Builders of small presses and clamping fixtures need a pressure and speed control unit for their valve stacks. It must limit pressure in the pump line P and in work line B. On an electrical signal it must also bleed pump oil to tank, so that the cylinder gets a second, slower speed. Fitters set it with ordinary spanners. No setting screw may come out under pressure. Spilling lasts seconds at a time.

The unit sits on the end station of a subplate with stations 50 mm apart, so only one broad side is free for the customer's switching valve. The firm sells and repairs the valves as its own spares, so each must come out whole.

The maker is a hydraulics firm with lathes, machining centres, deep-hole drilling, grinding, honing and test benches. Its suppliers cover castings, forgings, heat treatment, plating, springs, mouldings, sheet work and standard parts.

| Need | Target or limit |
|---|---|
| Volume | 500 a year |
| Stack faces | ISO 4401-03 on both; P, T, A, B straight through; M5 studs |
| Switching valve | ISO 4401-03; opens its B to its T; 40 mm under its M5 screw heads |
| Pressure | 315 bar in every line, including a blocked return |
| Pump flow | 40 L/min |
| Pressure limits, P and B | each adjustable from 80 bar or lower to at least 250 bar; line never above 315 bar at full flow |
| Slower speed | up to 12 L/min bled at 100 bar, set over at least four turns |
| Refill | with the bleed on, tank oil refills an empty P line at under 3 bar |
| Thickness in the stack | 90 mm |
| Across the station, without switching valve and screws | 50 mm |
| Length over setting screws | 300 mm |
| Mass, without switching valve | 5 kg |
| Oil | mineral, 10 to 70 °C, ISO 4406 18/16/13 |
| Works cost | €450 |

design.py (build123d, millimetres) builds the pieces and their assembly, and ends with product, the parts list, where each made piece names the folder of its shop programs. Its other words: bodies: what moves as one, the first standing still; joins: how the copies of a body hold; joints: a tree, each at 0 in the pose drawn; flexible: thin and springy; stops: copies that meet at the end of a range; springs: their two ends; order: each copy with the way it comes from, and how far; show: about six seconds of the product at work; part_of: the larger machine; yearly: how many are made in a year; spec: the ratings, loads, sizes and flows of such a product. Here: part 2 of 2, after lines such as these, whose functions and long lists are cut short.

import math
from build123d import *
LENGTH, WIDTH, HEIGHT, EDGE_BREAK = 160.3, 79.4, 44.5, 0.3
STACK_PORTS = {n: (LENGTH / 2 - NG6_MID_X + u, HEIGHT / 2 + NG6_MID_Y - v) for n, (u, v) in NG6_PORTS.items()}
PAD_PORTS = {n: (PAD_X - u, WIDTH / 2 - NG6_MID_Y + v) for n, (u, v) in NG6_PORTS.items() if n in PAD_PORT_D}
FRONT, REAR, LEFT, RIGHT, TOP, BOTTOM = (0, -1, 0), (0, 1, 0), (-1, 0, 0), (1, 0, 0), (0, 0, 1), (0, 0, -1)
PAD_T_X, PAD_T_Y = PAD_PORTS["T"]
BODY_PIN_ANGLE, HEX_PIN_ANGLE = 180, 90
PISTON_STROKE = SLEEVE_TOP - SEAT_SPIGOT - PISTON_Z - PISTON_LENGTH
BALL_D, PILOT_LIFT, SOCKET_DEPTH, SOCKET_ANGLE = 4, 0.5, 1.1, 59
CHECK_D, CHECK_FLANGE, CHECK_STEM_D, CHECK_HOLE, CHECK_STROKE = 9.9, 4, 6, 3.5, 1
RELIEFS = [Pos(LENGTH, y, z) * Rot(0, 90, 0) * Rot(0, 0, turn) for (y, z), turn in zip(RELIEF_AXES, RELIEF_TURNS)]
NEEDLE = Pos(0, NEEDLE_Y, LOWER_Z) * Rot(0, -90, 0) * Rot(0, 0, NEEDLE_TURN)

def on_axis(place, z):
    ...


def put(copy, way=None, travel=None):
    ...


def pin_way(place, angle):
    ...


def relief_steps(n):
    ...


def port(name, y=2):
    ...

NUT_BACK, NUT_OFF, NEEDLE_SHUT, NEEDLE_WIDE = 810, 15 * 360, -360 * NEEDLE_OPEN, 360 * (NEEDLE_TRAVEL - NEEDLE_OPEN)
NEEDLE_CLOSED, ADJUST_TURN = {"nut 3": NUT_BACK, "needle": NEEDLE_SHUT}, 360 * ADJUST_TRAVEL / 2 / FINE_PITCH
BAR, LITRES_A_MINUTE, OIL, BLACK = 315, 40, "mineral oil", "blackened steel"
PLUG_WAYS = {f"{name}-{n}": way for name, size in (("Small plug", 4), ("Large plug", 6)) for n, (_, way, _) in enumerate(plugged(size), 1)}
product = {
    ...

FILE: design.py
    "order": [
        put("Block-1"),
        *[put(plug, way, 10) for plug, way in PLUG_WAYS.items()],
        *relief_steps(1), *relief_steps(2),
        {"group": "stem", "steps": [put("Needle-1"), put("Stem backup ring-1", RIGHT, 18), put("Stem O-ring-1", RIGHT, 16)]},
        {"group": "needle valve", "steps": [
            put("Needle body-1"), put("Needle body O-ring-1", RIGHT, 36), put("Nose backup ring-1", RIGHT, 9), put("Nose O-ring-1", RIGHT, 7),
            put("Check ring-1", RIGHT, 16), put("Check spring-1", RIGHT, 12), put("Washer-1", RIGHT, 6), put("Circlip-1", RIGHT, 5),
            put("@stem", LEFT, 54), put("Stop pin-3", pin_way(NEEDLE, HEX_PIN_ANGLE), 25), put("Lock nut-3", LEFT, 24)]},
        put("@needle valve", LEFT, 36),
        put([f"Face O-ring-{n}" for n in range(1, 5)], REAR, 5),
        {"group": "cover", "steps": [put("Cover plate-1"), put([f"Cover O-ring-{n}" for n in (1, 2)], BOTTOM, 5)]},
        put("@cover", TOP, 10),
        put([f"Pad screw-{n}" for n in range(1, 5)], TOP, 54),
    ],
    "show": [
        {"move": {"nut 1": NUT_BACK, "nut 2": NUT_BACK, "nut 3": NUT_BACK}, "seconds": 1},
        {"move": {"adjuster 1": -ADJUST_TURN, "adjuster 2": ADJUST_TURN, "needle": NEEDLE_WIDE}, "seconds": 1.5},
        {"move": {"pilot 1": PILOT_LIFT, "piston 1": PISTON_STROKE, "pilot 2": PILOT_LIFT, "piston 2": PISTON_STROKE}, "seconds": 0.6},
        {"move": {"pilot 1": 0, "piston 1": 0, "pilot 2": 0, "piston 2": 0}, "seconds": 0.6},
        {"move": {"adjuster 1": 0, "adjuster 2": 0, "needle": 0}, "seconds": 1.5},
        {"move": {"nut 1": 0, "nut 2": 0, "nut 3": 0}, "seconds": 1},
    ],
    "spec": {
        "grams": 4900,  # with the cover plate
        "size": [None, WIDTH, None],
        "mates": [["Block-1", "NG6 subplate", [LENGTH / 2, 0, HEIGHT / 2], FRONT], ["Block-1", "NG6 valve", [LENGTH / 2, WIDTH, HEIGHT / 2], REAR],
                  ["Block-1", "NG6 subplate", [PAD_T_X, WIDTH / 2, HEIGHT], TOP],  # its bolts, but of its ports only B and T
                  *[["Block-1", "cavity 08", on_axis(place, 0), RIGHT] for place in RELIEFS],
                  ["Block-1", "cavity 10", on_axis(NEEDLE, 0), LEFT],
                  ["Needle body-1", "cartridge 10", on_axis(NEEDLE, 0), LEFT], ["Relief sleeve-1", "cartridge 08", on_axis(RELIEFS[0], 0), RIGHT]],
        "loads": [{"in": copy, "bar": BAR} for copy in ("Block-1", "Relief sleeve-1", "Relief body-1", "Adjuster-1", "Needle body-1")],
        "flows": [
            *[{"of": OIL, "bar": BAR, "in": port(name), "out": port(name, WIDTH - 3), "bore": 6} for name in STACK_PORTS],
            *[{"of": OIL, "bar": BAR, "litres_a_minute": LITRES_A_MINUTE, "in": port(name), "out": port("T"), "bore": 3,
               "open": {f"piston {n}": PISTON_STROKE, f"pilot {n}": PILOT_LIFT}, "shut": {f"piston {n}": 0, f"pilot {n}": 0}} for n, name in ((1, "P"), (2, "B"))],
            {"of": OIL, "bar": BAR, "in": port("P"), "out": [*PAD_PORTS["B"], HEIGHT - 2], "bore": 2,
             "open": {**NEEDLE_CLOSED, "needle": NEEDLE_WIDE}, "shut": NEEDLE_CLOSED},
            {"of": OIL, "bar": 2, "in": [*PAD_PORTS["B"], HEIGHT - 2], "out": port("P"), "bore": 1,
             "open": {**NEEDLE_CLOSED, "check": -CHECK_STROKE}, "shut": {**NEEDLE_CLOSED, "check": 0}},
            {"of": OIL, "bar": BAR, "in": [*PAD_PORTS["T"], HEIGHT - 2], "out": port("T"), "bore": 3},
        ],
    },
}
